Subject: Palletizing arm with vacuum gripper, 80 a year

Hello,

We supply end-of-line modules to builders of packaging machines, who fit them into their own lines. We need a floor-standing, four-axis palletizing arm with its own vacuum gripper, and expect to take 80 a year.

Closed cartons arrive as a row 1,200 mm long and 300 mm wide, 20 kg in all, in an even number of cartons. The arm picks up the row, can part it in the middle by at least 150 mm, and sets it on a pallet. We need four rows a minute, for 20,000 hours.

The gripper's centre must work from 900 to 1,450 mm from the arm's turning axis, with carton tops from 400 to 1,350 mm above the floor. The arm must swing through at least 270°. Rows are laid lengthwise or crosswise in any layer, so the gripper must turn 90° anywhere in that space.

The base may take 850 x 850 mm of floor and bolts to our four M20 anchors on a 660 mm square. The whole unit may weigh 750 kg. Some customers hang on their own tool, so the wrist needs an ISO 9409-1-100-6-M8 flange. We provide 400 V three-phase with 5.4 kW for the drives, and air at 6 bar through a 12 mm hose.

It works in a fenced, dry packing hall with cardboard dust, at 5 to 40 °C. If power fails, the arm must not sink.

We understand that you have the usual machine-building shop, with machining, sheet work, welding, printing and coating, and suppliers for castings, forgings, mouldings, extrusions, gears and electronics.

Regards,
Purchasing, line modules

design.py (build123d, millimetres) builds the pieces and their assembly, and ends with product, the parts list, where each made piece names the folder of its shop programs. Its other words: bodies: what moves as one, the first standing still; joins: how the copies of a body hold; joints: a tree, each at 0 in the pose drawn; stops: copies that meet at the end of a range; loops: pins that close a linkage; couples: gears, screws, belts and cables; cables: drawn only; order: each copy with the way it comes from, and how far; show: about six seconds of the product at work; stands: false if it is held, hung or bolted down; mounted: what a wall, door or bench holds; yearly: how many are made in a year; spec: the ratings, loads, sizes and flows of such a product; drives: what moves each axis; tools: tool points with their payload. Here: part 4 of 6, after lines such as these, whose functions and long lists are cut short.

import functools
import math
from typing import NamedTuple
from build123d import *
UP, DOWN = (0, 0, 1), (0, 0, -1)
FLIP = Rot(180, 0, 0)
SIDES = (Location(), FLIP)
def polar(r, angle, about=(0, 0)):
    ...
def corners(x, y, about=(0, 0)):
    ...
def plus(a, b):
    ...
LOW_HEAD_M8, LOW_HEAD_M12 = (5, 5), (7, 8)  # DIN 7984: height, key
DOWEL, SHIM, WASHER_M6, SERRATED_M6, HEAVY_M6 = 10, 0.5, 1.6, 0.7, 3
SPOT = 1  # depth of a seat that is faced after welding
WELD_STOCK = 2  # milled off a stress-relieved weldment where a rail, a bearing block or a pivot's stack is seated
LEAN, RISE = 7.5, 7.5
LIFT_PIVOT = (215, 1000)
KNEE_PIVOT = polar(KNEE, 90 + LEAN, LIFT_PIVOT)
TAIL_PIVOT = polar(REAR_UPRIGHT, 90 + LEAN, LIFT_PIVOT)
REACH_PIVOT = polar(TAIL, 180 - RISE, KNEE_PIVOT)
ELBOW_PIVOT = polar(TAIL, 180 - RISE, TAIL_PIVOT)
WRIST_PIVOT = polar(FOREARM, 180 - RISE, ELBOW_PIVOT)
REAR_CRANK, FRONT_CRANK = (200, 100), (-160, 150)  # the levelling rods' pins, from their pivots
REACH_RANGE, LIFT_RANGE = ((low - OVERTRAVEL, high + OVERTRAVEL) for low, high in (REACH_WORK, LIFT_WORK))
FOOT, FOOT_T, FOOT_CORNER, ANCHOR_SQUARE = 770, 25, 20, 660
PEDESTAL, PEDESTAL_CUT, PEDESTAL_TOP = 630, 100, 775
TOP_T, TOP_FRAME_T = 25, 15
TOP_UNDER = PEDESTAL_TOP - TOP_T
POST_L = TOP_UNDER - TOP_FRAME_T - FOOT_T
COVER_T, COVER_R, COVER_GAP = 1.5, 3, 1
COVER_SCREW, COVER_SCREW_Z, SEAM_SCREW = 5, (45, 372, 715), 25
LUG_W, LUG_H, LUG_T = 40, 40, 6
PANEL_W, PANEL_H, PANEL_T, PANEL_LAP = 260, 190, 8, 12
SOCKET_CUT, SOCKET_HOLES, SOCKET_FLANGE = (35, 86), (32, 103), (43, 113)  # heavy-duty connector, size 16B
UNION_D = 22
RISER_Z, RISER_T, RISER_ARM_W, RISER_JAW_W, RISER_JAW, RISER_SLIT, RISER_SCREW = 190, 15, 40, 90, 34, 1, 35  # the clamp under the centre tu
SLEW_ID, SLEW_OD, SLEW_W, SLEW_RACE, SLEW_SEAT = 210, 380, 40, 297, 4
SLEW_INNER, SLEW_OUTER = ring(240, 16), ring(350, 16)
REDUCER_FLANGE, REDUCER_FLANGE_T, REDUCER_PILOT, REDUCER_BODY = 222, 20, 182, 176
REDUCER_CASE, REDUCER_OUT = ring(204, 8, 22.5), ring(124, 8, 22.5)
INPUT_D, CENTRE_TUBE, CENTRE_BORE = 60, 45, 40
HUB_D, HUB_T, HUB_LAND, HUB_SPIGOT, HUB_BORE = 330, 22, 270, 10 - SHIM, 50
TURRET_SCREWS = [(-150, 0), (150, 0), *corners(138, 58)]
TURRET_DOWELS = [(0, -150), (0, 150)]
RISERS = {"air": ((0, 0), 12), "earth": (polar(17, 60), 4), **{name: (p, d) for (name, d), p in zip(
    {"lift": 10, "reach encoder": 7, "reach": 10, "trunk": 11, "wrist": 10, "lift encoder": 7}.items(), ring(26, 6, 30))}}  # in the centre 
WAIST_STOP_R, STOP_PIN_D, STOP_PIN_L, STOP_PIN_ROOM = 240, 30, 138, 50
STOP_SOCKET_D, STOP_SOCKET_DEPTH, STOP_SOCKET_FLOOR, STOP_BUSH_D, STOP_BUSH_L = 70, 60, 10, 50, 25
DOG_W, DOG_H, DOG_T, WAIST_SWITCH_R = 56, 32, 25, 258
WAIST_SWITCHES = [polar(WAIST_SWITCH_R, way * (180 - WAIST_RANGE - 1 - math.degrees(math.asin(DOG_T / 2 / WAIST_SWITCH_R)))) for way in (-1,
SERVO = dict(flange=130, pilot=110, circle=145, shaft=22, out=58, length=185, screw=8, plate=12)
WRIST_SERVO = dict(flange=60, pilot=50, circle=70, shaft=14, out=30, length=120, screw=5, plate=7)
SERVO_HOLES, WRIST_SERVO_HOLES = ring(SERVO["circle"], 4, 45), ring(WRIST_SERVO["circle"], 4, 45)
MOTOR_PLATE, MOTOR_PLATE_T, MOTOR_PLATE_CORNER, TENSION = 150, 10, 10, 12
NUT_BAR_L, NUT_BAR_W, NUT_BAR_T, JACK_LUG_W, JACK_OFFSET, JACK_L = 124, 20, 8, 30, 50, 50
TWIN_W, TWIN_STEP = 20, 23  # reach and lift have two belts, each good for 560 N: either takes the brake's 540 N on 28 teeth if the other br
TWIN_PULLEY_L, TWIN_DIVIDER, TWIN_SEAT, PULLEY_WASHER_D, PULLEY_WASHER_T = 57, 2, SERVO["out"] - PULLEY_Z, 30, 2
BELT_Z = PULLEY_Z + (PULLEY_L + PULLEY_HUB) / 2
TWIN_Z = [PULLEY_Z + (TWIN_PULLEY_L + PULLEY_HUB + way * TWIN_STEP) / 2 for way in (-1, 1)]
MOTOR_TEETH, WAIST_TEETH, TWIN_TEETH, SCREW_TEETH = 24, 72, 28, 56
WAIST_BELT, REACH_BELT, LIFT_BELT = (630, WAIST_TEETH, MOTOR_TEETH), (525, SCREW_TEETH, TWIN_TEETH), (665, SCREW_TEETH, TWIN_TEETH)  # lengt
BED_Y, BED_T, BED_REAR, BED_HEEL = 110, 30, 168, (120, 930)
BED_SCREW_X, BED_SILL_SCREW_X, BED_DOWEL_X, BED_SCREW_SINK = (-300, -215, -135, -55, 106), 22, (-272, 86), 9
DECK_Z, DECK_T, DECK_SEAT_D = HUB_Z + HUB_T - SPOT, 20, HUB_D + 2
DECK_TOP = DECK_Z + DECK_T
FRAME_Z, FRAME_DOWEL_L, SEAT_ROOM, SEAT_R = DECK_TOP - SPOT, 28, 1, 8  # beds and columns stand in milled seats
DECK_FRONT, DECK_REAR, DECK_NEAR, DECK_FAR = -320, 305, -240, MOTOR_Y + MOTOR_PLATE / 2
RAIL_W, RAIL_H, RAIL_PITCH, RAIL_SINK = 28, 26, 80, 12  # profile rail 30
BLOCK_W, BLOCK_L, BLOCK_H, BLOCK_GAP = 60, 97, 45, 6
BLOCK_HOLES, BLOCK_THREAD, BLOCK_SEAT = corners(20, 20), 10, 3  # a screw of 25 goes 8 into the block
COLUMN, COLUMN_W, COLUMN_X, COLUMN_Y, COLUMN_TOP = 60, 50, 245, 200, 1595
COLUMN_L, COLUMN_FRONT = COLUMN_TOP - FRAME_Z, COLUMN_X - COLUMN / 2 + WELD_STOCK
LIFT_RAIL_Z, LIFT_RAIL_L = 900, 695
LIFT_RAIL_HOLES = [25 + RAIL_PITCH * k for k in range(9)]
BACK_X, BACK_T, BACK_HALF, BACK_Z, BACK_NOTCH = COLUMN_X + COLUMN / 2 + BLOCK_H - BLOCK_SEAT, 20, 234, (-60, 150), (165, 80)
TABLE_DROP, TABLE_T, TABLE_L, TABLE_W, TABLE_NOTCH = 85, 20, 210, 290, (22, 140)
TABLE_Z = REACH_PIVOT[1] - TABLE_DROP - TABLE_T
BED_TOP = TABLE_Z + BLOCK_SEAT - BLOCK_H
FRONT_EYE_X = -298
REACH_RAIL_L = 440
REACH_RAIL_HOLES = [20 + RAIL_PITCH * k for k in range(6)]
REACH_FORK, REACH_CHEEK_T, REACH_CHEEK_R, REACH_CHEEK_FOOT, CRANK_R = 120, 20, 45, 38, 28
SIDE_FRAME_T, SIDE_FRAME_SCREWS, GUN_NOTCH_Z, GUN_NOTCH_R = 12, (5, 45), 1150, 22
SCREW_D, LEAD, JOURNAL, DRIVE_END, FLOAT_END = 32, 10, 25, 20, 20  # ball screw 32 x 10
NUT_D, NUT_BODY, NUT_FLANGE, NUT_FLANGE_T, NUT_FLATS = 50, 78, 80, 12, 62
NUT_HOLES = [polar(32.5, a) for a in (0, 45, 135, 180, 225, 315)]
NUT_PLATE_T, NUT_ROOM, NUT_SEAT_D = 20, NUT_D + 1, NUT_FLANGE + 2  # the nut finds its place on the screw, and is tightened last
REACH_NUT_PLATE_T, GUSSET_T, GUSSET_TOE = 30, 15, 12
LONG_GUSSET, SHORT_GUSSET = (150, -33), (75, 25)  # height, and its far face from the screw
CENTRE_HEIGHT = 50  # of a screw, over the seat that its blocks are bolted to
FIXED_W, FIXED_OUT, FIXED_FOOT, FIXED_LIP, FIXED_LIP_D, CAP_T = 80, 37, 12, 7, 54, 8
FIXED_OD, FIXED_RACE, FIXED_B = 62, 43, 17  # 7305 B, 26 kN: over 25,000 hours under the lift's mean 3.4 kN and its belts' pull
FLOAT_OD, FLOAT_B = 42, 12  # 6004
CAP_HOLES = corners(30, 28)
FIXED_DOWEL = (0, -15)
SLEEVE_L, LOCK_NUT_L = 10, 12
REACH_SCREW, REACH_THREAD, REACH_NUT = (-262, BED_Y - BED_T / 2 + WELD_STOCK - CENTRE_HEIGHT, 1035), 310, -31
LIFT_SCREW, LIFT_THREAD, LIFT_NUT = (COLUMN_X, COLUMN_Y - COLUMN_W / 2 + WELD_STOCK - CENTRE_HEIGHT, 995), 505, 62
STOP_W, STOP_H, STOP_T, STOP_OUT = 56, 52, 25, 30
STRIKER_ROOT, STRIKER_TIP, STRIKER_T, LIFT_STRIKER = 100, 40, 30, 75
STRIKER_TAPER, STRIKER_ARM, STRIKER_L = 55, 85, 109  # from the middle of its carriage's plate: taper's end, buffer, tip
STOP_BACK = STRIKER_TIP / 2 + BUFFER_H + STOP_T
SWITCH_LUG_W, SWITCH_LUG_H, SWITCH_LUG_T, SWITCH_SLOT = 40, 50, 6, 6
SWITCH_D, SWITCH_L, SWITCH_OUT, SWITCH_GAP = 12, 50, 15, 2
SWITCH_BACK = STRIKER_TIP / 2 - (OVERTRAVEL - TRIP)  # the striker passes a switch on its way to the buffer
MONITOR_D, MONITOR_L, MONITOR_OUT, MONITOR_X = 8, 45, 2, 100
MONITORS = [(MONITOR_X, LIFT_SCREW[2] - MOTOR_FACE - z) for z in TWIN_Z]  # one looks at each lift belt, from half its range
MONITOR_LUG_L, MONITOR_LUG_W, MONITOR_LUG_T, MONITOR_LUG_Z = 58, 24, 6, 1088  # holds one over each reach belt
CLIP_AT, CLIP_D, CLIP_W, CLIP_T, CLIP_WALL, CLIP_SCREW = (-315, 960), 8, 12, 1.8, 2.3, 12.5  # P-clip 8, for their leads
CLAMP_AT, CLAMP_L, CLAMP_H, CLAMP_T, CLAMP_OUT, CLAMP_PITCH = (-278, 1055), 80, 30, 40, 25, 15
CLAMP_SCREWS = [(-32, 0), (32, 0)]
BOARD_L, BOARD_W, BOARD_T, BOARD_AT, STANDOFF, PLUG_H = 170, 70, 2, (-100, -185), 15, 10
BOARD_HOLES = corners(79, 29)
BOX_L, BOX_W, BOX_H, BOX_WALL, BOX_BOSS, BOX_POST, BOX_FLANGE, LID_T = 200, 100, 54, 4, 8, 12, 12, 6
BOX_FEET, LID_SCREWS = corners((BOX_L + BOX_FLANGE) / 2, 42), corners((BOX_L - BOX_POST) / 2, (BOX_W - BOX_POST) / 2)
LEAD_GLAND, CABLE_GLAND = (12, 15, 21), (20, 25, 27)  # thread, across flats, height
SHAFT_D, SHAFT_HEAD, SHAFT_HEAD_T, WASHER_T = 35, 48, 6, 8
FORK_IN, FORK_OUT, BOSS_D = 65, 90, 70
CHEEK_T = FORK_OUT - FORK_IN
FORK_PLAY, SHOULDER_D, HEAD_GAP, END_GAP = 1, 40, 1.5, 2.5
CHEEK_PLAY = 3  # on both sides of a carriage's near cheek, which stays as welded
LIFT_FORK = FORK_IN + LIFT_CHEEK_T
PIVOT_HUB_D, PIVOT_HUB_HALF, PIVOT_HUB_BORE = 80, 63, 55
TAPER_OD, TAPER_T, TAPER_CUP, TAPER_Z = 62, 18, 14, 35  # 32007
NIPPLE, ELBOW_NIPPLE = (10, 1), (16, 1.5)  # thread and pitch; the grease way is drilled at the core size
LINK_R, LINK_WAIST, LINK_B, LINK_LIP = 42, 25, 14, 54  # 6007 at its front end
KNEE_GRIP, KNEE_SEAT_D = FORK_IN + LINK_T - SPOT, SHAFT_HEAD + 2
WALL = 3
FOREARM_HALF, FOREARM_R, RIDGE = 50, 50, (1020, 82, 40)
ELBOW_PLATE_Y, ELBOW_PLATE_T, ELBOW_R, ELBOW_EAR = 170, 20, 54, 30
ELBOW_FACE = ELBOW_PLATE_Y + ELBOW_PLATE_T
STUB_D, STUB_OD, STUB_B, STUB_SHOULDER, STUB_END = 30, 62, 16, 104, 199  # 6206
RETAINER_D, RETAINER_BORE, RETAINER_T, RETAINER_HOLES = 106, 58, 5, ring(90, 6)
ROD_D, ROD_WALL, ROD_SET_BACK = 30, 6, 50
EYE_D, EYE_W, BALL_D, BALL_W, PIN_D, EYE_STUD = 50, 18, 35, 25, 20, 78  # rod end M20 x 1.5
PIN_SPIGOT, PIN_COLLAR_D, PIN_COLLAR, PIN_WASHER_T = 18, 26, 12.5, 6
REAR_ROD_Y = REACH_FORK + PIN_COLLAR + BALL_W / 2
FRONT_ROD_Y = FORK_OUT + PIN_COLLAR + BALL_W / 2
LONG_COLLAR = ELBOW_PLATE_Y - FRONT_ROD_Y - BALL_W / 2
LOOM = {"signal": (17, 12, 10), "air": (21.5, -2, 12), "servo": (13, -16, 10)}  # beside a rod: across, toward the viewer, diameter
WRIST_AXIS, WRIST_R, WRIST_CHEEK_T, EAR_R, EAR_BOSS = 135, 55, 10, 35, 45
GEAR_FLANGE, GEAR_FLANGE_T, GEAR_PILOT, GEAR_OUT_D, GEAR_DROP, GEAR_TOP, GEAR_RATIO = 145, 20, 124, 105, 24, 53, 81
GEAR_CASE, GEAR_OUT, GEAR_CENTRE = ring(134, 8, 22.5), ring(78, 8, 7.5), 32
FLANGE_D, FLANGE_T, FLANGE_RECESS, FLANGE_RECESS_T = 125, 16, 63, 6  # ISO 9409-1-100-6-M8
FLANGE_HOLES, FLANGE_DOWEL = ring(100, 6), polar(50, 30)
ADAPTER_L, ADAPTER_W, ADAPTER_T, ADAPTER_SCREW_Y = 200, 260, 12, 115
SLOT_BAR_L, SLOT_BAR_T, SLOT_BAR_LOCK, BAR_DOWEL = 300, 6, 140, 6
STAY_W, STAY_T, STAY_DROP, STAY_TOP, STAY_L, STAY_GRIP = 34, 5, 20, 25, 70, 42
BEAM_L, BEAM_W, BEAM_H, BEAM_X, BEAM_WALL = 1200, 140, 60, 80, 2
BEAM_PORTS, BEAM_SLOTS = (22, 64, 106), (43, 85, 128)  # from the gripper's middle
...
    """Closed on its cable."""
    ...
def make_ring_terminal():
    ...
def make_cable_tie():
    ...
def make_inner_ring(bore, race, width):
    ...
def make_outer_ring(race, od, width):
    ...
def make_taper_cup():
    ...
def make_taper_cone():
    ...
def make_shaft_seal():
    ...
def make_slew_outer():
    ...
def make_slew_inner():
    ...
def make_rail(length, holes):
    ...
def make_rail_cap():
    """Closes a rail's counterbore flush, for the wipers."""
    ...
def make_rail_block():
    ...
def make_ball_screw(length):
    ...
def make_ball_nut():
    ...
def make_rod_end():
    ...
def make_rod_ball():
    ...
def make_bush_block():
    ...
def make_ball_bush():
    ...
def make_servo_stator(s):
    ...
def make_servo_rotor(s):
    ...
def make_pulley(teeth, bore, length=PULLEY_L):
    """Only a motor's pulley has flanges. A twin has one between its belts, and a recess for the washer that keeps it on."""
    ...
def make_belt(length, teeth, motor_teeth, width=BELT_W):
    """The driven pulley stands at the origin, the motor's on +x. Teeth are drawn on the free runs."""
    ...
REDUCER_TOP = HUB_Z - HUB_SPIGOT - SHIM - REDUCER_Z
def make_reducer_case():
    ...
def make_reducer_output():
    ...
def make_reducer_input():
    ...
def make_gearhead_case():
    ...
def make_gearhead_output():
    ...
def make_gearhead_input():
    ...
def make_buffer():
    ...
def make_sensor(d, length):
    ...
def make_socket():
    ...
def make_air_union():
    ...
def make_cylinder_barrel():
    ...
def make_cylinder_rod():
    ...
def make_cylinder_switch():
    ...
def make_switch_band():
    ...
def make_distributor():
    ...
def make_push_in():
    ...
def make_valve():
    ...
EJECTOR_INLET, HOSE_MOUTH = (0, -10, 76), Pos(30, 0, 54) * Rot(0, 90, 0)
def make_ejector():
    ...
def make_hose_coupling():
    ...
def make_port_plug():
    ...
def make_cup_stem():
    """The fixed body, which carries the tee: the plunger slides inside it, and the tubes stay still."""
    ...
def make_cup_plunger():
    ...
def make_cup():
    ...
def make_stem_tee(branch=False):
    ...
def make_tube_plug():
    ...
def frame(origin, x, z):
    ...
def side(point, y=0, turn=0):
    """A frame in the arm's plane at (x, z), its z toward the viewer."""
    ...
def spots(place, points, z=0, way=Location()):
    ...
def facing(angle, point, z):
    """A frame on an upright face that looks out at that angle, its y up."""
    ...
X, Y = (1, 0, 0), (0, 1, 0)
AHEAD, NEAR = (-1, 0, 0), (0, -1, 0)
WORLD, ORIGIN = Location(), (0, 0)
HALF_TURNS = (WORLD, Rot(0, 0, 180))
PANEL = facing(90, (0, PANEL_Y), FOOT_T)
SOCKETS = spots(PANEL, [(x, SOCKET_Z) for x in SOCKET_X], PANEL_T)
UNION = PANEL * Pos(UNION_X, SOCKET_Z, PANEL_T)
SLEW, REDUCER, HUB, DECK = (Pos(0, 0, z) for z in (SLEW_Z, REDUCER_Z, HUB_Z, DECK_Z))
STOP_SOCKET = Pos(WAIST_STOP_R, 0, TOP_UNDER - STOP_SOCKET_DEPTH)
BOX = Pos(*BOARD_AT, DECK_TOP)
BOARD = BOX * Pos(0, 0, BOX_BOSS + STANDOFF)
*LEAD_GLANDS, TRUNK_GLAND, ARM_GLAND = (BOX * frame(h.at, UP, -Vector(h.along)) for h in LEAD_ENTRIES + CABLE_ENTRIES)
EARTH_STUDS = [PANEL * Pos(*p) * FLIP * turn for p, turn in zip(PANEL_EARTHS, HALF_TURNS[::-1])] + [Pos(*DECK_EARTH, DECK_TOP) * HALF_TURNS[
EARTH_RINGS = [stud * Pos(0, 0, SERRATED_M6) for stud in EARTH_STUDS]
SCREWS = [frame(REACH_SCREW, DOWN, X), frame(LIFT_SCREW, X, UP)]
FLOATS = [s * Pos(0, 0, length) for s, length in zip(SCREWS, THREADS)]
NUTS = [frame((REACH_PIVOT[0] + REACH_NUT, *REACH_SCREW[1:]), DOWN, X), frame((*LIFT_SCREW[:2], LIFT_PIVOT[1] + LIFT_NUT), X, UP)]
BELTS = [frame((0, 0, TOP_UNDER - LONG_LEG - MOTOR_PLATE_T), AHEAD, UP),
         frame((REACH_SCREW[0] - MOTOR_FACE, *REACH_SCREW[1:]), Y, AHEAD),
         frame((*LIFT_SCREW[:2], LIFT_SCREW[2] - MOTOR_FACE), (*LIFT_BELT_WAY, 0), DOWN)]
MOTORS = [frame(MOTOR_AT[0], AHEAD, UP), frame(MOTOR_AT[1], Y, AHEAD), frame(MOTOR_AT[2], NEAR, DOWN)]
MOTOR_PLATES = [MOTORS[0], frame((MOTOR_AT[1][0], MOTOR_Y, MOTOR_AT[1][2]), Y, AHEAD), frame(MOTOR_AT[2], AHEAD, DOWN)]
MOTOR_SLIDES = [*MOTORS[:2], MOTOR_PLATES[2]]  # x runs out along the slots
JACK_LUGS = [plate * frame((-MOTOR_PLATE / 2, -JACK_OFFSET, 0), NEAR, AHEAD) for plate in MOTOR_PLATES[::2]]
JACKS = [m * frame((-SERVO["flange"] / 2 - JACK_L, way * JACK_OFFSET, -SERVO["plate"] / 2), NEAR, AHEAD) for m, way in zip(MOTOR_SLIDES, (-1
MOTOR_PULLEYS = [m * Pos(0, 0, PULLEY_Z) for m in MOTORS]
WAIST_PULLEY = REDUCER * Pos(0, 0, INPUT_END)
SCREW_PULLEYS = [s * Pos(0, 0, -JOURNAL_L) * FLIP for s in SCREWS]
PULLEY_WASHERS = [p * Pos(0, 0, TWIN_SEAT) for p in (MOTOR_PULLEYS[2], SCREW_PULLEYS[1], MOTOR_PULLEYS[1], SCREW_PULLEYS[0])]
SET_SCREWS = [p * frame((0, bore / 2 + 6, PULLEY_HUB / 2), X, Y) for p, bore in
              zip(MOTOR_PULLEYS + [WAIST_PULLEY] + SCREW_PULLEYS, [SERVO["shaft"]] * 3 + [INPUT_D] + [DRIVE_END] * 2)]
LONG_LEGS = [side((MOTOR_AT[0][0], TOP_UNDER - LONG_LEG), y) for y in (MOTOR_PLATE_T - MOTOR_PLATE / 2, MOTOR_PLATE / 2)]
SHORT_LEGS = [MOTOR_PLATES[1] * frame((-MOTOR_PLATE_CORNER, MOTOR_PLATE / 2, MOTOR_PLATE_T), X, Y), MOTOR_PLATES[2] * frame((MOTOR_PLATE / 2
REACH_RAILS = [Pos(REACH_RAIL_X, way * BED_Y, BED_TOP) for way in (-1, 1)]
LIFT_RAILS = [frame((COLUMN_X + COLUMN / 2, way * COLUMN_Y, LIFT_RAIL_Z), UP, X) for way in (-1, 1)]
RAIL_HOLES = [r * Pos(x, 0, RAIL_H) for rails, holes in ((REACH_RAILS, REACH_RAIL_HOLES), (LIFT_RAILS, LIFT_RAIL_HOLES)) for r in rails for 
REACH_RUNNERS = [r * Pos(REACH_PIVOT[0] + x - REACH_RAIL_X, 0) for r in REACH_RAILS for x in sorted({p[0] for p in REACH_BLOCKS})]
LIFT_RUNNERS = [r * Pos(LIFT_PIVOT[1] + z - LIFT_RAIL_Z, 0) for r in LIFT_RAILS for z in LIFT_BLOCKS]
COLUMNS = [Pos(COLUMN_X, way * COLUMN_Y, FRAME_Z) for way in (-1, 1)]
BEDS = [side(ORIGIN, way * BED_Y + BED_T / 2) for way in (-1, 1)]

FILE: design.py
SCREW_DOWELS = [s * frame((0, CENTRE_HEIGHT - 10 - WELD_STOCK, FIXED_DOWEL[1]), X, Y) for s in SCREWS]
MONITOR_LUG = frame((DECK_FRONT, BED_Y, MONITOR_LUG_Z), AHEAD, UP)
BELT_MONITORS = spots(BEDS[1], MONITORS, -MONITOR_OUT, FLIP) + spots(MONITOR_LUG, REACH_MONITORS, -MONITOR_OUT, FLIP)
CLIP = BEDS[1] * Pos(*CLIP_AT, BED_T)
GUSSETS = [side((REACH_PIVOT[0] + GUSSET_ROOT, TABLE_Z), REACH_SCREW[1] + y) for _, y in (LONG_GUSSET, SHORT_GUSSET)]
CLAMP = BEDS[0] * Pos(*CLAMP_AT, BED_T)

# The lift has a striker and two buffers on each column, so that a strike doesn't twist its carriage.
BED_FACE, COLUMN_FACE = -BED_Y - BED_T / 2, -COLUMN_Y - COLUMN_W / 2
TABLE_MID, BACK_MID = TABLE_Z + TABLE_T / 2, BACK_X + BACK_T / 2
REACH_ENDS = [(REACH_PIVOT[0] - travel, way) for travel, way in zip(REACH_RANGE[::-1], (-1, 1))]
LIFT_ENDS = [(LIFT_PIVOT[1] + LIFT_STRIKER + travel, way) for travel, way in zip(LIFT_RANGE, (-1, 1))]
STOPS = ([frame((x + way * STOP_BACK, BED_FACE, TABLE_MID - STRIKER_ARM), (0, 0, -way), (-way, 0, 0)) for x, way in REACH_ENDS]
         + [frame((BACK_MID - STRIKER_ARM, hand * COLUMN_FACE, z + way * STOP_BACK), (hand * way, 0, 0), (0, 0, -way)) for hand in (1, -1) for z, way in LIFT_ENDS])
BUFFERS = [s * Pos(0, STOP_OUT, STOP_T) for s in STOPS]
STRIKERS = [frame((REACH_PIVOT[0], -TABLE_W / 2, TABLE_MID), DOWN, NEAR), *[frame((BACK_MID, way * BACK_HALF, LIFT_PIVOT[1] + LIFT_STRIKER), AHEAD, (0, way, 0)) for way in (-1, 1)]]

LUG_BACK = STRIKER_L + SWITCH_GAP + SWITCH_OUT + SWITCH_LUG_T
SWITCH_LUGS = ([frame((x + way * SWITCH_BACK, BED_FACE, TABLE_MID - LUG_BACK), AHEAD, UP) for x, way in REACH_ENDS]
               + [frame((BACK_MID - LUG_BACK, COLUMN_FACE, z + way * SWITCH_BACK), UP, X) for z, way in LIFT_ENDS])
SWITCHES = [lug * Pos(0, STOP_OUT, SWITCH_LUG_T + SWITCH_OUT) for lug in SWITCH_LUGS] + spots(WORLD, WAIST_SWITCHES, DECK_Z - DOG_H - SWITCH_GAP)
SWITCH_NUTS = [lug * Pos(0, STOP_OUT) * way for way in (FLIP, Pos(0, 0, SWITCH_LUG_T)) for lug in SWITCH_LUGS] + spots(WORLD, WAIST_SWITCHES, PEDESTAL_TOP)

# Pivots 1 to 6; of each pair of pieces the near one comes first.
PIVOTS = [side(p) for p in (REACH_PIVOT, LIFT_PIVOT, KNEE_PIVOT, TAIL_PIVOT, ELBOW_PIVOT, WRIST_PIVOT)]
REACH_AT, LIFT_AT, KNEE_AT, TAIL_AT, ELBOW_AT, WRIST_AT = PIVOTS
GRIPS, FACES = ([reach, lift, KNEE_GRIP] + [FORK_OUT] * 3 for reach, lift in ((REACH_FORK, LIFT_FORK), (FOOT_FACE, LIFT_FACE)))  # of each fork, far and near
FORKS = [ELBOW_AT, TAIL_AT, WRIST_AT]
FRONT_AT, REAR_AT = side(ELBOW_PIVOT, 0, LEAN - 90), side(TAIL_PIVOT, 0, LEAN - 90)
FOREARM_AT, LINK_AT = side(WRIST_PIVOT, 0, -RISE), side(REACH_PIVOT, 0, -RISE)
ROD_POINTS = [plus(REACH_PIVOT, REAR_CRANK), plus(ELBOW_PIVOT, REAR_CRANK), plus(ELBOW_PIVOT, FRONT_CRANK), plus(WRIST_PIVOT, FRONT_CRANK)]
EYES = [side(p, -y, turn) for p, y, turn in zip(ROD_POINTS, (REAR_ROD_Y, REAR_ROD_Y, FRONT_ROD_Y, FRONT_ROD_Y), (90 + LEAN, LEAN - 90, 180 - RISE, -RISE))]
ALONG_X = Rot(0, 90, 0)
PINS = [side(ROD_POINTS[0], -REACH_FORK), side(ROD_POINTS[1], -ELBOW_PLATE_Y) * FLIP, side(ROD_POINTS[2], -ELBOW_PLATE_Y) * FLIP, side(ROD_POINTS[3], -FORK_OUT)]
PIN_WASHERS = ([pin * Pos(0, 0, collar + BALL_W) for pin, collar in zip(PINS, (PIN_COLLAR, PIN_COLLAR, LONG_COLLAR, PIN_COLLAR))]
               + [pin * Pos(0, 0, -t) * FLIP for pin, t in zip(PINS[1:], (ELBOW_PLATE_T, ELBOW_PLATE_T, CHEEK_T + STAY_T))])
TIES = [EYES[k] * frame((s, 0, 0), NEAR, AHEAD) for k, places in ((0, (330, 480, 610, 780)), (2, (130, 430, 760))) for s in places]

WRIST = Pos(WRIST_PIVOT[0] - WRIST_AXIS, 0, WRIST_PIVOT[1] - WRIST_R - SPOT)
WRIST_MOTOR = WRIST * Pos(0, 0, GEAR_TOP) * FLIP
FLANGE = WRIST * Pos(0, 0, -GEAR_DROP - FLANGE_T)
GRIPPER = FLANGE * Pos(0, 0, -ADAPTER_T)
HALVES = [GRIPPER * Rot(0, 0, 180), GRIPPER]  # near and far sled
END_PLATES = [h * side(ORIGIN, -BEAM_L / 2) for h in HALVES[::-1]]
MIDDLE = GRIPPER * side(ORIGIN, MIDDLE_Y + MIDDLE_T)
CYLINDERS = [GRIPPER * frame((CYLINDER_X, MIDDLE_Y + MIDDLE_T, CYLINDER_Z), X, NEAR), GRIPPER * frame((-CYLINDER_X, MIDDLE_Y, CYLINDER_Z), AHEAD, Y)]
AIR_PORTS = [c * frame((0, 15, z), X, Y) for c in CYLINDERS for z in CYLINDER_PORTS]
VALVE = GRIPPER * frame((VALVE_AT[0], MIDDLE_Y + MIDDLE_T, VALVE_AT[1]), AHEAD, Y)
EJECTORS = [GRIPPER * Pos(BEAM_SLOTS[1], y) for y in EJECTOR_Y]
COUPLING = EJECTORS[0] * Pos(*EJECTOR_INLET) * Rot(0, 0, 145)
EJECTOR_SCREWS = [(BEAM_SLOTS[1], y + way * EJECTOR_SCREW) for y in EJECTOR_Y for way in (-1, 1)]
DISTRIBUTOR = GRIPPER * Pos(-BEAM_SLOTS[1], DISTRIBUTOR_Y, -BEAM_H) * FLIP
STAY = frame((ROD_POINTS[3][0], -FORK_IN, ROD_POINTS[3][1]), Y, UP)
CABLE_GRIPS = [GRIPPER * Pos(-BEAM_SLOTS[2], 0), STAY * Pos(STAY_GRIP, 0, STAY_TOP) * Rot(0, 0, 90)]
SLOT_BARS = spots(GRIPPER, [(way * x, 0) for x in BEAM_SLOTS[1::-1] for way in (-1, 1)], -SLOT_LIP - SLOT_BAR_T)
BAR_WASHERS = [p for bar in SLOT_BARS for p in spots(bar, BAR_LOCKS, SLOT_LIP + SLOT_BAR_T)]
SLOT_NUTS = spots(GRIPPER, EJECTOR_SCREWS) + spots(CABLE_GRIPS[0], GRIP_SCREWS) + spots(DISTRIBUTOR, [(0, way * DISTRIBUTOR_SCREW) for way in (-1, 1)])
SLOT_SCREWS = spots(GRIPPER, ADAPTER_SCREWS) + SLOT_NUTS
REEDS = [c * Pos(0, 0, -30 - stroke) for c in CYLINDERS for stroke in (SPREAD, 0)]  # over the piston, shut and spread
ANGLES = [GRIPPER * Pos(x, MIDDLE_Y, -BEAM_H) for x, _ in ANGLE_SCREWS]
STEMS = [p for h in HALVES for p in spots(h, CUPS, CUP_PLATE_TOP)]
ROWS = [STEMS[k:k + 6] for k in range(0, len(STEMS), 6)]
SHELLS = {1: side(ORIGIN), -1: Rot(0, 0, 180) * side(ORIGIN)}
SHELL_WASHERS = [SHELLS[hand] * Plane(Vector(h.at) + Vector(h.along) * 0.85, z_dir=-Vector(h.along)).location for hand in (1, -1) for h in shell_holes(hand)]
PEGS = [frame((PEG[0], way * (-COLUMN_FACE - PEG_L / 2), PEG[1]), X, (0, way, 0)) for way in (-1, 1)]


def shell_lug_place(way):
    """Square to the lower rear facet, with its draft."""
    normal = Vector(REAR_NORMAL.X, way * math.tan(math.radians(SHELL_DRAFT)), REAR_NORMAL.Y).normalized()
    wall = Vector(*PEG) + REAR_NORMAL * SHELL_LUG_L
    return frame((wall.X, way * SHELL_LUG_Y, wall.Y), normal, normal.cross(Vector(-REAR_NORMAL.Y, 0, REAR_NORMAL.X))) * Pos(-SHELL_LUG_L, 0, -SHELL_LUG_T / 2)


if __name__ == "__main__":
    pivot_hub, motor_plate, long_leg = make_pivot_hub(), make_motor_plate(), make_long_leg()
    stator, rotor, ball_nut, rod_end, ball = make_servo_stator(SERVO), make_servo_rotor(SERVO), make_ball_nut(), make_rod_end(), make_rod_ball()
    twin_pulley, screw_pulley = make_pulley(TWIN_TEETH, SERVO["shaft"], TWIN_PULLEY_L), make_pulley(SCREW_TEETH, DRIVE_END, TWIN_PULLEY_L)

    def many(part, places):
        return [place * part for place in places]

    def both(places, z):
        return [place * way * Pos(0, 0, z) for place in places for way in SIDES]

    assembly = Compound(children=[
        WORLD * make_foot_plate(),  # Foot plate-1
        *many(make_pedestal_post(), [Pos(*p, FOOT_T) * Rot(0, 0, a + 90) for a, p in POST_CENTRES.items()]),  # Pedestal post
        Pos(0, 0, TOP_UNDER - TOP_FRAME_T) * make_top_frame(),  # Top frame-1
        Pos(0, 0, TOP_UNDER) * make_top_plate(),  # Top plate-1
        *many(make_cover_lug(), [facing(a, polar(PEDESTAL / 2 - COVER_T - LUG_T, a), FOOT_T + POST_L) for a in (0, 90, 180, 270)]),  # Cover lug
        WORLD * make_rear_cover(),  # Rear cover-1
        Rot(0, 0, 180) * make_front_cover(),  # Front cover-1
        *many(make_button_screw(COVER_SCREW, 8), [half * facing(a, p, z) for half in HALF_TURNS for p, a, z in COVER_SCREWS]),  # Cover screw
        *many(make_washer(21, 37, 3), spots(WORLD, ANCHORS, FOOT_T)),  # Anchor washer
        *many(make_cap_screw(20, FOOT_T + 3), spots(WORLD, ANCHORS, FOOT_T + 3)),  # Anchor bolt
        PANEL * make_connector_panel(),  # Connector panel-1
        Pos(0, 0, RISER_Z) * make_riser_arm(),  # Riser arm-1
        Pos(0, 0, RISER_Z) * make_riser_cap(),  # Riser cap-1
        *many(make_cap_screw(6, 50), [Pos(0, 0, RISER_Z) * frame(p, X, NEAR) for p in RISER_SCREWS]),  # Riser screw
        *many(make_socket(), SOCKETS),  # Base connector
        *many(make_cap_screw(4, 10), [p for s in SOCKETS for p in spots(s, corners(SOCKET_HOLES[0] / 2, SOCKET_HOLES[1] / 2), 4)]),  # Connector screw
        UNION * make_air_union(),  # Air union-1
        UNION * Pos(0, 0, -PANEL_T) * FLIP * make_nut(UNION_D, 26, 5),  # Union nut-1
        *many(make_washer(6.4, 11, SERRATED_M6), EARTH_STUDS),  # Earth washer
        *many(make_ring_terminal(), EARTH_RINGS),  # Earth terminal
        *many(make_cap_screw(6, 10), [r * Pos(0, 0, 1) for r in EARTH_RINGS]),  # Earth screw
        STOP_SOCKET * make_stop_socket(),  # Stop socket-1
        STOP_SOCKET * make_stop_pin(),  # Stop pin-1
        STOP_SOCKET * Pos(0, 0, STOP_PIN_L - STOP_BUSH_L) * make_washer(STOP_PIN_D - 0.5, STOP_BUSH_D, STOP_BUSH_L),  # Stop bush-1
        STOP_SOCKET * Pos(0, 0, -STOP_SOCKET_FLOOR) * FLIP * make_cap_screw(8, 20),  # Stop pin screw-1

        SLEW * make_slew_outer(),  # Slewing ring outer-1
        SLEW * make_slew_inner(),  # Slewing ring inner-1
        *many(make_cap_screw(12, 45), spots(SLEW, SLEW_OUTER, SLEW_W - 13)),  # Outer ring screw
        REDUCER * make_reducer_case(),  # Waist reducer case-1
        REDUCER * make_reducer_output(),  # Waist reducer output-1
        REDUCER * make_reducer_input(),  # Waist reducer input-1
        *many(make_cap_screw(10, 35), spots(REDUCER, REDUCER_CASE, -REDUCER_FLANGE_T, FLIP)),  # Reducer screw
        REDUCER * Pos(0, 0, REDUCER_TOP) * make_output_shim(),  # Output shim-1
        HUB * make_turret_hub(),  # Turret hub-1
        *many(make_cap_screw(12, 30), spots(HUB, SLEW_INNER, HUB_T - 13)),  # Inner ring screw
        *many(make_cap_screw(10, 35), spots(HUB, REDUCER_OUT, HUB_T - 11)),  # Output screw
        *many(make_dowel(DOWEL, 32), spots(DECK, TURRET_DOWELS, SPOT - 16)),  # Turret dowel
        *many(make_cap_screw(12, 35), spots(DECK, TURRET_SCREWS, DECK_T)),  # Turret screw

        *many(motor_plate, MOTOR_PLATES),  # Motor plate
        *many(long_leg, LONG_LEGS),  # Long leg
        *many(make_short_leg(), SHORT_LEGS),  # Short leg
        *many(stator, MOTORS[:2]),  # Servo stator
        *many(rotor, MOTORS[:2]),  # Servo rotor
        MOTORS[2] * stator,  # Lift servo stator-1
        MOTORS[2] * rotor,  # Lift servo rotor-1
        *many(make_cap_screw(8, 30), [p for m in MOTORS for p in spots(m, SERVO_HOLES, -SERVO["plate"], FLIP)]),  # Motor screw
        *many(make_nut_bar(), [m * Pos(0, way * MOTOR_HOLE, MOTOR_PLATE_T) for m in MOTOR_SLIDES for way in (-1, 1)]),  # Nut bar
        *many(make_jack_lug(), JACK_LUGS),  # Jack lug
        *many(make_cap_screw(8, JACK_L), JACKS),  # Jack screw
        MOTOR_PULLEYS[0] * make_pulley(MOTOR_TEETH, SERVO["shaft"]),  # Motor pulley-1
        MOTOR_PULLEYS[1] * twin_pulley,  # Reach motor pulley-1
        MOTOR_PULLEYS[2] * twin_pulley,  # Lift motor pulley-1
        WAIST_PULLEY * make_pulley(WAIST_TEETH, INPUT_D),  # Waist pulley-1
        SCREW_PULLEYS[0] * screw_pulley,  # Screw pulley-1
        SCREW_PULLEYS[1] * screw_pulley,  # Lift screw pulley-1
        *many(make_set_screw(), SET_SCREWS),  # Pulley set screw
        *many(make_washer(8.4, PULLEY_WASHER_D, PULLEY_WASHER_T), PULLEY_WASHERS),  # Pulley washer
        *many(make_cap_screw(8, 16), [w * Pos(0, 0, PULLEY_WASHER_T) for w in PULLEY_WASHERS]),  # Pulley end screw
        BELTS[0] * Pos(0, 0, BELT_Z) * make_belt(*WAIST_BELT),  # Waist belt-1
        *many(make_belt(*REACH_BELT, TWIN_W), [BELTS[1] * Pos(0, 0, z) for z in TWIN_Z]),  # Reach belt
        *many(make_belt(*LIFT_BELT, TWIN_W), [BELTS[2] * Pos(0, 0, z) for z in TWIN_Z]),  # Lift belt

        DECK * make_turret_plate(),  # Turret plate-1
        COLUMNS[0] * make_guide_column(),  # Guide column-1
        COLUMNS[1] * make_lift_column(),  # Lift column-1
        *many(make_side_frame(), [side(ORIGIN, way * SIDE_FRAME_Y + SIDE_FRAME_T / 2) for way in (-1, 1)]),  # Side frame
        BEDS[0] * make_guide_bed(),  # Guide bed-1
        BEDS[1] * make_reach_bed(),  # Reach bed-1
        *many(make_dowel(DOWEL, FRAME_DOWEL_L), spots(WORLD, FRAME_DOWELS, FRAME_Z - FRAME_DOWEL_L / 2)),  # Frame dowel
        *many(make_cap_screw(12, 25, LOW_HEAD_M12), spots(DECK, BED_FEET, BED_SCREW_SINK, FLIP)),  # Bed foot screw
        *many(make_cap_screw(12, 35), spots(DECK, COLUMN_FEET, 0, FLIP)),  # Column foot screw
        *many(make_cap_screw(6, 25), spots(DECK, TOE_FEET, 7, FLIP)),  # Toe screw
        *many(make_eye_bolt(16), [c * Pos(0, 0, COLUMN_L) * Rot(0, 0, 30) for c in COLUMNS]),  # Lifting eye
        *many(make_eye_bolt(12), [Pos(FRONT_EYE_X, way * BED_Y, BED_TOP) * Rot(0, 0, 90) for way in (-1, 1)]),  # Front eye
        frame((-WAIST_STOP_R, -DOG_T / 2, DECK_Z), X, Y) * make_waist_dog(),  # Waist dog-1
        *many(make_stop_block(), STOPS),  # Stop block
        *many(make_striker(), STRIKERS),  # Striker
        *many(make_cable_grommet(), [Pos(0, 0, z) for z in (DECK_TOP, RISER_Z + RISER_T)]),  # Cable grommet
        *many(make_buffer(), BUFFERS),  # Buffer
        *many(make_switch_lug(), SWITCH_LUGS),  # Switch lug
        *many(make_sensor(SWITCH_D, SWITCH_L), SWITCHES),  # Limit switch
        *many(make_nut(SWITCH_D, 17, 4), SWITCH_NUTS),  # Switch nut
        *many(make_sensor(MONITOR_D, MONITOR_L), BELT_MONITORS),  # Belt monitor
        *many(make_nut(MONITOR_D, 13, 4), spots(BEDS[1], MONITORS, BED_T) + spots(MONITOR_LUG, REACH_MONITORS, MONITOR_LUG_T)),  # Monitor nut
        MONITOR_LUG * make_monitor_lug(),  # Monitor lug-1
        CLIP * make_lead_clip(),  # Lead clip-1
        CLIP * Pos(CLIP_SCREW, 0, CLIP_T) * make_cap_screw(5, 10),  # Clip screw-1
        CLAMP * make_loom_clamp(),  # Loom clamp-1
        *many(make_cap_screw(6, 50), spots(CLAMP, CLAMP_SCREWS, CLAMP_T)),  # Clamp screw
        BOARD * make_junction_board(),  # Junction board-1
        *many(make_standoff(), spots(BOARD, BOARD_HOLES, -STANDOFF)),  # Standoff
        *many(make_cap_screw(4, 8), spots(BOARD, BOARD_HOLES, BOARD_T)),  # Board screw
        BOX * make_junction_box(),  # Junction box-1
        BOX * Pos(0, 0, BOX_H) * make_box_lid(),  # Box lid-1
        *many(make_cap_screw(4, 10), spots(BOX, BOX_FEET, BOX_WALL)),  # Box screw
        *many(make_cap_screw(4, 16), spots(BOX, LID_SCREWS, BOX_H + LID_T)),  # Lid screw
        *many(make_gland(*LEAD_GLAND, 4), LEAD_GLANDS),  # Lead gland
        TRUNK_GLAND * make_gland(*CABLE_GLAND, RISERS["trunk"][1]),  # Trunk gland-1
        ARM_GLAND * make_gland(*CABLE_GLAND, LOOM["signal"][2]),  # Arm gland-1

        *many(make_rail(REACH_RAIL_L, REACH_RAIL_HOLES), REACH_RAILS),  # Reach rail
        *many(make_rail(LIFT_RAIL_L, LIFT_RAIL_HOLES), LIFT_RAILS),  # Lift rail
        *many(make_rail_block(), REACH_RUNNERS),  # Reach block
        *many(make_rail_block(), LIFT_RUNNERS),  # Lift block
        *many(make_cap_screw(8, 25), [h * Pos(0, 0, -RAIL_SINK) for h in RAIL_HOLES]),  # Rail screw
        *many(make_rail_cap(), RAIL_HOLES),  # Rail cap
        *many(make_cap_screw(8, 25), [p for r in REACH_RUNNERS + LIFT_RUNNERS for p in spots(r, BLOCK_HOLES, BLOCK_H + TABLE_T - BLOCK_SEAT)]),  # Block screw
        Pos(REACH_PIVOT[0], 0, TABLE_Z) * make_reach_table(),  # Reach table-1
        REACH_AT * Pos(0, 0, REACH_FORK - REACH_CHEEK_T) * make_crank_cheek(),  # Crank cheek-1
        REACH_AT * Pos(0, 0, -REACH_FORK) * make_reach_cheek(),  # Reach cheek-1
        NUTS[0] * Pos(0, 0, SPOT - REACH_NUT_PLATE_T) * make_reach_nut_plate(),  # Reach nut plate-1
        GUSSETS[0] * make_long_gusset(),  # Long gusset-1
        GUSSETS[1] * make_short_gusset(),  # Short gusset-1
        frame((BACK_X, 0, LIFT_PIVOT[1]), Y, X) * make_lift_back(),  # Lift back-1
        LIFT_AT * Pos(0, 0, FORK_IN + CHEEK_PLAY) * make_head_cheek(),  # Head cheek-1
        LIFT_AT * Pos(0, 0, -LIFT_FORK) * make_lift_cheek(),  # Lift cheek-1
        NUTS[1] * Pos(0, 0, SPOT - NUT_PLATE_T) * make_lift_nut_plate(),  # Lift nut plate-1

        SCREWS[0] * make_ball_screw(REACH_THREAD),  # Reach screw-1

        SCREWS[1] * make_ball_screw(LIFT_THREAD),  # Lift screw-1
        NUTS[0] * ball_nut,  # Reach nut-1
        NUTS[1] * Pos(0, 0, NUT_FLANGE_T) * FLIP * ball_nut,  # Lift nut-1
        *many(make_cap_screw(8, 30), [p for n in NUTS for p in spots(n, NUT_HOLES, NUT_FLANGE_T)]),  # Nut screw
        *many(make_fixed_block(), SCREWS),  # Fixed block
        *many(make_outer_ring(FIXED_RACE, FIXED_OD, FIXED_B), [s * Pos(0, 0, -k * FIXED_B) for s in SCREWS for k in (1, 2)]),  # Thrust bearing outer
        *many(make_inner_ring(JOURNAL, FIXED_RACE, FIXED_B), [s * Pos(0, 0, -k * FIXED_B) for s in SCREWS for k in (1, 2)]),  # Thrust bearing inner
        *many(make_bearing_cap(), [s * Pos(0, 0, -2 * FIXED_B - CAP_T) for s in SCREWS]),  # Bearing cap
        *many(make_cap_screw(6, 20), [p for s in SCREWS for p in spots(s, CAP_HOLES, -2 * FIXED_B - CAP_T, FLIP)]),  # Cap screw
        *many(make_screw_sleeve(), [s * Pos(0, 0, -2 * FIXED_B - SLEEVE_L) for s in SCREWS]),  # Screw sleeve
        *many(make_shaft_nut(JOURNAL, 40, LOCK_NUT_L), [s * Pos(0, 0, -2 * FIXED_B - SLEEVE_L) * FLIP for s in SCREWS]),  # Screw lock nut
        FLOATS[0] * make_floating_block(),  # Floating block-1
        FLOATS[1] * make_head_block(),  # Head block-1
        *many(make_outer_ring(27, FLOAT_OD, FLOAT_B), FLOATS),  # Floating bearing outer
        *many(make_inner_ring(FLOAT_END, 27, FLOAT_B), FLOATS),  # Floating bearing inner
        *many(make_circlip(), [f * Pos(0, 0, FLOAT_B) for f in FLOATS]),  # Circlip
        *many(make_cap_screw(8, 40, LOW_HEAD_M8), [SCREWS[0] * frame((u, CENTRE_HEIGHT + BED_SEAT, v), X, Y) for u, v in block_bolts(REACH_THREAD)]),  # Bed bolt
        *many(make_cap_screw(8, 60), [SCREWS[1] * frame((u, CENTRE_HEIGHT + COLUMN_W - WELD_STOCK, v), X, Y) for u, v in block_bolts(LIFT_THREAD)]),  # Column bolt
        SCREW_DOWELS[0] * make_dowel(DOWEL, BED_T + 10),  # Bed dowel-1
        SCREW_DOWELS[1] * make_dowel(DOWEL, COLUMN_W + 10),  # Column dowel-1

        *many(make_front_upright_side(), both([FRONT_AT], 0)),  # Front upright side
        *many(make_front_upright_face(), both([FRONT_AT], 0)),  # Front upright face
        *many(make_rear_upright_side(), both([REAR_AT], 0)),  # Rear upright side
        *many(make_rear_upright_face(), both([REAR_AT], 0)),  # Rear upright face
        *many(make_fork_liner(), both([FRONT_AT, REAR_AT], 0)),  # Fork liner
        *many(make_head_boss(), [f * Pos(0, 0, FORK_IN + FORK_PLAY) for f in FORKS]),  # Head boss
        *many(make_fork_boss(), [f * Pos(0, 0, -FORK_OUT) for f in FORKS]),  # Fork boss
        *many(make_forearm_side(), [FOREARM_AT * Pos(0, 0, z) for z in (FOREARM_HALF - WALL, -FOREARM_HALF)]),  # Forearm side
        FOREARM_AT * make_forearm_back(),  # Forearm back-1
        FOREARM_AT * FLIP * make_forearm_belly(),  # Forearm belly-1
        *many(make_short_link(), both([LINK_AT], FORK_IN)),  # Short link
        *many(make_outer_ring(46, TAPER_OD, LINK_B), both([REACH_AT], FORK_IN)),  # Link bearing outer
        *many(make_inner_ring(SHAFT_D, 46, LINK_B), both([REACH_AT], FORK_IN)),  # Link bearing inner
        REACH_AT * FLIP * Pos(0, 0, FORK_IN + LINK_B) * make_link_spacer(),  # Link spacer-1
        *many(make_pivot_shim(), [p * FLIP * Pos(0, 0, y) for p, y in ((REACH_AT, REACH_FORK - REACH_CHEEK_T), (LIFT_AT, FORK_IN))]),  # Pivot shim
        *many(pivot_hub, PIVOTS),  # Pivot hub
        *many(make_taper_cup(), both(PIVOTS, TAPER_Z)),  # Taper cup
        *many(make_taper_cone(), both(PIVOTS, TAPER_Z)),  # Taper cone
        *many(make_shaft_seal(), [p * FLIP for p in both(PIVOTS, PIVOT_HUB_HALF)]),  # Pivot seal
        *many(make_seal_ring(), both(PIVOTS, TAPER_Z + TAPER_T)),  # Seal ring
        *many(make_spacer_tube(), [p * Pos(0, 0, -TAPER_Z) for p in PIVOTS]),  # Spacer tube
        REACH_AT * make_foot_shaft(),  # Foot shaft-1
        LIFT_AT * make_lift_shaft(),  # Lift shaft-1
        KNEE_AT * make_knee_shaft(),  # Knee shaft-1
        *many(make_pivot_shaft(), [TAIL_AT, WRIST_AT]),  # Pivot shaft
        ELBOW_AT * make_elbow_shaft(),  # Elbow shaft-1
        *many(make_end_washer(), [p * FLIP * Pos(0, 0, grip) for p, grip in zip(PIVOTS, GRIPS)]),  # End washer
        *many(make_sunk_screw(10, 25), [p * FLIP * Pos(0, 0, grip + WASHER_T) for p, grip in zip(PIVOTS, GRIPS)]),  # End screw
        *many(make_grease_nipple(NIPPLE[0], 14), [p * Pos(0, 0, face + SHAFT_HEAD_T) for p, face in zip(PIVOTS, FACES) if p is not ELBOW_AT]),  # Grease nipple
        ELBOW_AT * Pos(0, 0, STUB_END) * make_grease_nipple(ELBOW_NIPPLE[0], 17),  # Elbow nipple-1

        ELBOW_AT * Pos(0, 0, ELBOW_PLATE_Y) * make_elbow_plate(),  # Elbow plate-1
        ELBOW_AT * make_elbow_hub(),  # Elbow hub-1
        *many(make_outer_ring(46, STUB_OD, STUB_B), [ELBOW_AT * Pos(0, 0, z) for z in (STUB_SHOULDER, ELBOW_FACE - STUB_B)]),  # Elbow bearing outer
        *many(make_inner_ring(STUB_D, 46, STUB_B), [ELBOW_AT * Pos(0, 0, z) for z in (STUB_SHOULDER, ELBOW_FACE - STUB_B)]),  # Elbow bearing inner
        ELBOW_AT * Pos(0, 0, STUB_SHOULDER + STUB_B) * make_stub_spacer(),  # Stub spacer-1
        ELBOW_AT * Pos(0, 0, ELBOW_FACE) * make_shaft_nut(STUB_D, 45, 7),  # Elbow lock nut-1
        ELBOW_AT * Pos(0, 0, ELBOW_FACE) * make_elbow_retainer(),  # Elbow retainer-1
        *many(make_cap_screw(6, 16), spots(ELBOW_AT, RETAINER_HOLES, ELBOW_FACE + RETAINER_T)),  # Retainer screw
        EYES[0] * ALONG_X * make_rear_rod(),  # Rear rod-1
        EYES[2] * ALONG_X * make_front_rod(),  # Front rod-1
        *many(rod_end, EYES[:2]),  # Rear rod end
        *many(rod_end, EYES[2:]),  # Front rod end
        *many(ball, EYES),  # Rod end ball
        *many(make_nut(PIN_D, 30, 10), [e * ALONG_X * Pos(0, 0, ROD_SET_BACK - 10) for e in EYES]),  # Rod nut
        PINS[0] * make_foot_pin(),  # Foot pin-1
        *many(make_rod_pin(), [PINS[1], PINS[3]]),  # Rod pin
        PINS[2] * make_long_rod_pin(),  # Long rod pin-1
        *many(make_washer(13, 30, PIN_WASHER_T), PIN_WASHERS),  # Pin washer
        *many(make_cap_screw(12, 20, LOW_HEAD_M12), [w * Pos(0, 0, PIN_WASHER_T) for w in PIN_WASHERS[:-1]]),  # Pin screw
        PIN_WASHERS[-1] * Pos(0, 0, PIN_WASHER_T) * make_cap_screw(12, 30),  # Ear screw-1
        *many(make_cable_tie(), TIES),  # Cable tie

        *many(make_wrist_cheek(), [WRIST_AT * Pos(0, 0, z) for z in (FORK_OUT - WRIST_CHEEK_T, -FORK_OUT)]),  # Wrist cheek
        *many(make_ear_boss(), both([side(ROD_POINTS[3])], FORK_IN)),  # Ear boss
        STAY * make_hose_stay(),  # Hose stay-1
        *many(make_cap_screw(6, 20), spots(CABLE_GRIPS[1], GRIP_SCREWS, ADAPTER_T)),  # Grip screw
        WRIST * Pos(0, 0, -GEAR_SEAT) * make_wrist_base(),  # Wrist base-1
        WRIST * make_gearhead_case(),  # Wrist gearhead case-1
        WRIST * make_gearhead_output(),  # Wrist gearhead output-1
        WRIST * make_gearhead_input(),  # Wrist gearhead input-1
        *many(make_cap_screw(5, 35), spots(WRIST, GEAR_CASE, GEAR_FLANGE_T)),  # Gearhead screw
        WRIST_MOTOR * make_servo_stator(WRIST_SERVO),  # Wrist servo stator-1
        WRIST_MOTOR * make_servo_rotor(WRIST_SERVO),  # Wrist servo rotor-1
        *many(make_cap_screw(5, 16), spots(WRIST_MOTOR, WRIST_SERVO_HOLES, -WRIST_SERVO["plate"], FLIP)),  # Wrist motor screw
        FLANGE * make_tool_flange(),  # Tool flange-1
        *many(make_cap_screw(6, 20), spots(FLANGE, GEAR_OUT, 7, FLIP)),  # Flange screw
        FLANGE * Pos(*FLANGE_DOWEL, -10) * make_dowel(8, 20),  # Flange dowel-1
        GRIPPER * make_centring_ring(),  # Centring ring-1
        GRIPPER * make_adapter_plate(),  # Adapter plate-1
        *many(make_sunk_screw(8, 25), spots(GRIPPER, FLANGE_HOLES, 0, FLIP)),  # Adapter screw

        *many(make_gripper_beam(), [h * side((BEAM_X, -BEAM_H / 2)) for h in HALVES[::-1]]),  # Gripper beam
        *many(make_slot_bar(), SLOT_BARS),  # Slot bar
        *many(make_dowel(BAR_DOWEL, 20), SLOT_BARS[:2]),  # Bar dowel
        *many(make_washer(6.4, 17, HEAVY_M6), BAR_WASHERS),  # Bar washer
        *many(make_cap_screw(6, 10), [w * Pos(0, 0, HEAVY_M6) for w in BAR_WASHERS]),  # Bar screw
        *many(make_slot_nut(), [s * Pos(0, 0, -SLOT_LIP) for s in SLOT_NUTS] + [a * Pos(0, -ANGLE_HOLE, SLOT_LIP) * FLIP for a in ANGLES]),  # Slot nut
        *many(make_cap_screw(6, 20), [s * Pos(0, 0, ADAPTER_T) for s in SLOT_SCREWS]),  # Slot screw
        *many(make_cable_grip(), CABLE_GRIPS),  # Cable grip
        DISTRIBUTOR * make_distributor(),  # Distributor-1
        *many(make_end_plate(), END_PLATES),  # End plate
        *many(make_sunk_screw(8, 35), [p for e in END_PLATES for p in spots(e, END_BEAM_SCREWS, END_T)]),  # Beam screw
        *many(make_rod_collar(), [p for e in END_PLATES for p in spots(e, GUIDES, -COLLAR_L)]),  # Rod collar
        *many(make_sunk_screw(6, 30), [p for e in END_PLATES for p in spots(e, END_COLLAR_SCREWS, END_T)]),  # Collar screw
        *many(make_guide_rod(), [GRIPPER * side(g) for g in GUIDES]),  # Guide rod
        MIDDLE * make_middle_plate(),  # Middle plate-1
        *many(make_angle_bracket(), ANGLES),  # Angle bracket
        *many(make_cap_screw(6, 12), [a * p for p in (frame((0, -ANGLE_T, -ANGLE_HOLE), X, NEAR), Pos(0, -ANGLE_HOLE, -ANGLE_T) * FLIP) for a in ANGLES]),  # Angle screw
        *many(make_cylinder_barrel(), CYLINDERS),  # Cylinder barrel
        *many(make_cylinder_rod(), CYLINDERS),  # Cylinder rod
        *many(make_nut(CYLINDER_NOSE, 27, 6), [c * Pos(0, 0, MIDDLE_T) for c in CYLINDERS]),  # Cylinder nut
        *many(make_push_in(), AIR_PORTS),  # Push-in fitting
        *many(make_cylinder_switch(), REEDS),  # Cylinder switch
        *many(make_switch_band(), REEDS),  # Switch band
        VALVE * make_valve(),  # Spread valve-1
        *many(make_cap_screw(4, 35), spots(MIDDLE, [plus(VALVE_AT, h) for h in VALVE_HOLES], -24, FLIP)),  # Valve screw
        *many(make_ejector(), EJECTORS),  # Ejector
        COUPLING * make_hose_coupling(),  # Hose coupling-1
        EJECTORS[1] * Pos(*EJECTOR_INLET) * make_port_plug(),  # Port plug-1
        *many(make_sled_plate(), [h * Pos(0, 0, SLED_Z) for h in HALVES]),  # Sled plate
        *many(make_bush_block(), [p for h in HALVES for p in spots(h, BUSHES, SLED_Z + SLED_T)]),  # Bush block
        *many(make_ball_bush(), [p for h in HALVES for p in spots(h, BUSHES, GUIDE_Z, Rot(90, 0, 0))]),  # Ball bush
        *many(make_cap_screw(6, 20), [p for h in HALVES for p in spots(h, BUSH_SCREWS, SLED_Z, FLIP)]),  # Bush screw
        *many(make_push_bracket(), [h * frame((-CYLINDER_X, PUSH_Y, SLED_Z + SLED_T), Y, UP) for h in HALVES]),  # Push bracket
        *many(make_cap_screw(6, 16), [p for h in HALVES for p in spots(h, PUSH_SCREWS, SLED_Z + SLED_T + PUSH_T)]),  # Bracket screw
        *many(make_nut(10, 16, 5), [h * frame((-CYLINDER_X, y, CYLINDER_Z), X, Y) for h, y in ((HALVES[0], PUSH_Y - 5), (HALVES[0], PUSH_Y + PUSH_T), (GRIPPER, PUSH_ROD_Y - 5))]),  # Piston nut
        GRIPPER * frame((-CYLINDER_X, PUSH_ROD_Y, CYLINDER_Z), X, Y) * make_push_rod(),  # Push rod-1
        GRIPPER * frame((-CYLINDER_X, PUSH_Y + PUSH_T, CYLINDER_Z), X, Y) * make_cap_screw(10, 20),  # Push rod screw-1
        *many(make_hanger(), [p for h in HALVES for p in spots(h, HANGERS, CUP_PLATE_TOP)]),  # Hanger
        *many(make_sunk_screw(8, 25), [p for h in HALVES for p in spots(h, HANGERS, SLED_Z + SLED_T)]),  # Hanger top screw
        *many(make_cup_plate(), [h * Pos(0, 0, CUP_PLATE_TOP - CUP_PLATE_T) for h in HALVES]),  # Cup plate
        *many(make_cap_screw(8, 20), [p for h in HALVES for p in spots(h, HANGERS, CUP_PLATE_TOP - CUP_PLATE_T, FLIP)]),  # Hanger foot screw
        *many(make_cup_stem(), STEMS),  # Cup stem
        *many(make_cup_plunger(), STEMS),  # Cup plunger
        *many(make_nut(STEM_THREAD, 21, 8), STEMS),  # Stem nut
        *many(make_cup(), [s * Pos(0, 0, -STEM_DROP) for s in STEMS]),  # Suction cup
        *many(make_stem_tee(), [s * Pos(0, 0, STEM_TOP) for row in ROWS for s in row if s is not row[FEED_CUP]]),  # Stem tee
        *many(make_stem_tee(branch=True), [row[FEED_CUP] * Pos(0, 0, STEM_TOP) * turn for row, turn in zip(ROWS, 2 * HALF_TURNS)]),  # Feed cross
        *many(make_tube_plug(), [s * frame((0, way * TEE_HALF, TEE_Z), X, (0, way, 0)) for row in ROWS for s, way in ((row[0], -1), (row[-1], 1))]),  # Tube plug

        SHELLS[1] * make_near_shell(),  # Near shell-1
        SHELLS[-1] * make_far_shell(),  # Far shell-1
        *many(make_shell_lug(), [shell_lug_place(way) for way in (-1, 1)]),  # Shell lug
        *many(make_dowel(DOWEL, PEG_L), PEGS),  # Shell peg
        *many(make_washer(6.4, 18, WASHER_M6), SHELL_WASHERS),  # Shell washer
        *many(make_button_screw(6, 16), [w * Pos(0, 0, WASHER_M6) for w in SHELL_WASHERS]),  # Shell screw
    ])


# ================================================================ the product
def each(name, last, first=1, step=1):
    return [f"{name}-{k}" for k in range(first, last + 1, step)]


def one(*names):
    return [f"{name}-1" for name in names]


def batch(name, size, k):
    """The k-th set of that many copies."""
    return each(name, size * k, size * (k - 1) + 1)


def made(material, finish, *names, **more):
    return {name: dict(folder=name.lower().replace(" ", "_"), material=material, finish=finish, **more) for name in names}


def unit(sold_as, material, finish, grams, tapped_holes=None, **more):
    return dict(bought=sold_as, material=material, finish=finish, grams=grams, **({"threads": tapped_holes} if tapped_holes else {}), **more)


def rings(name, sold_as, outer, inner):
    return {f"{name} outer": unit(sold_as, "bearing steel", "ground steel", outer), f"{name} inner": unit(sold_as, "bearing steel", "ground steel", inner)}
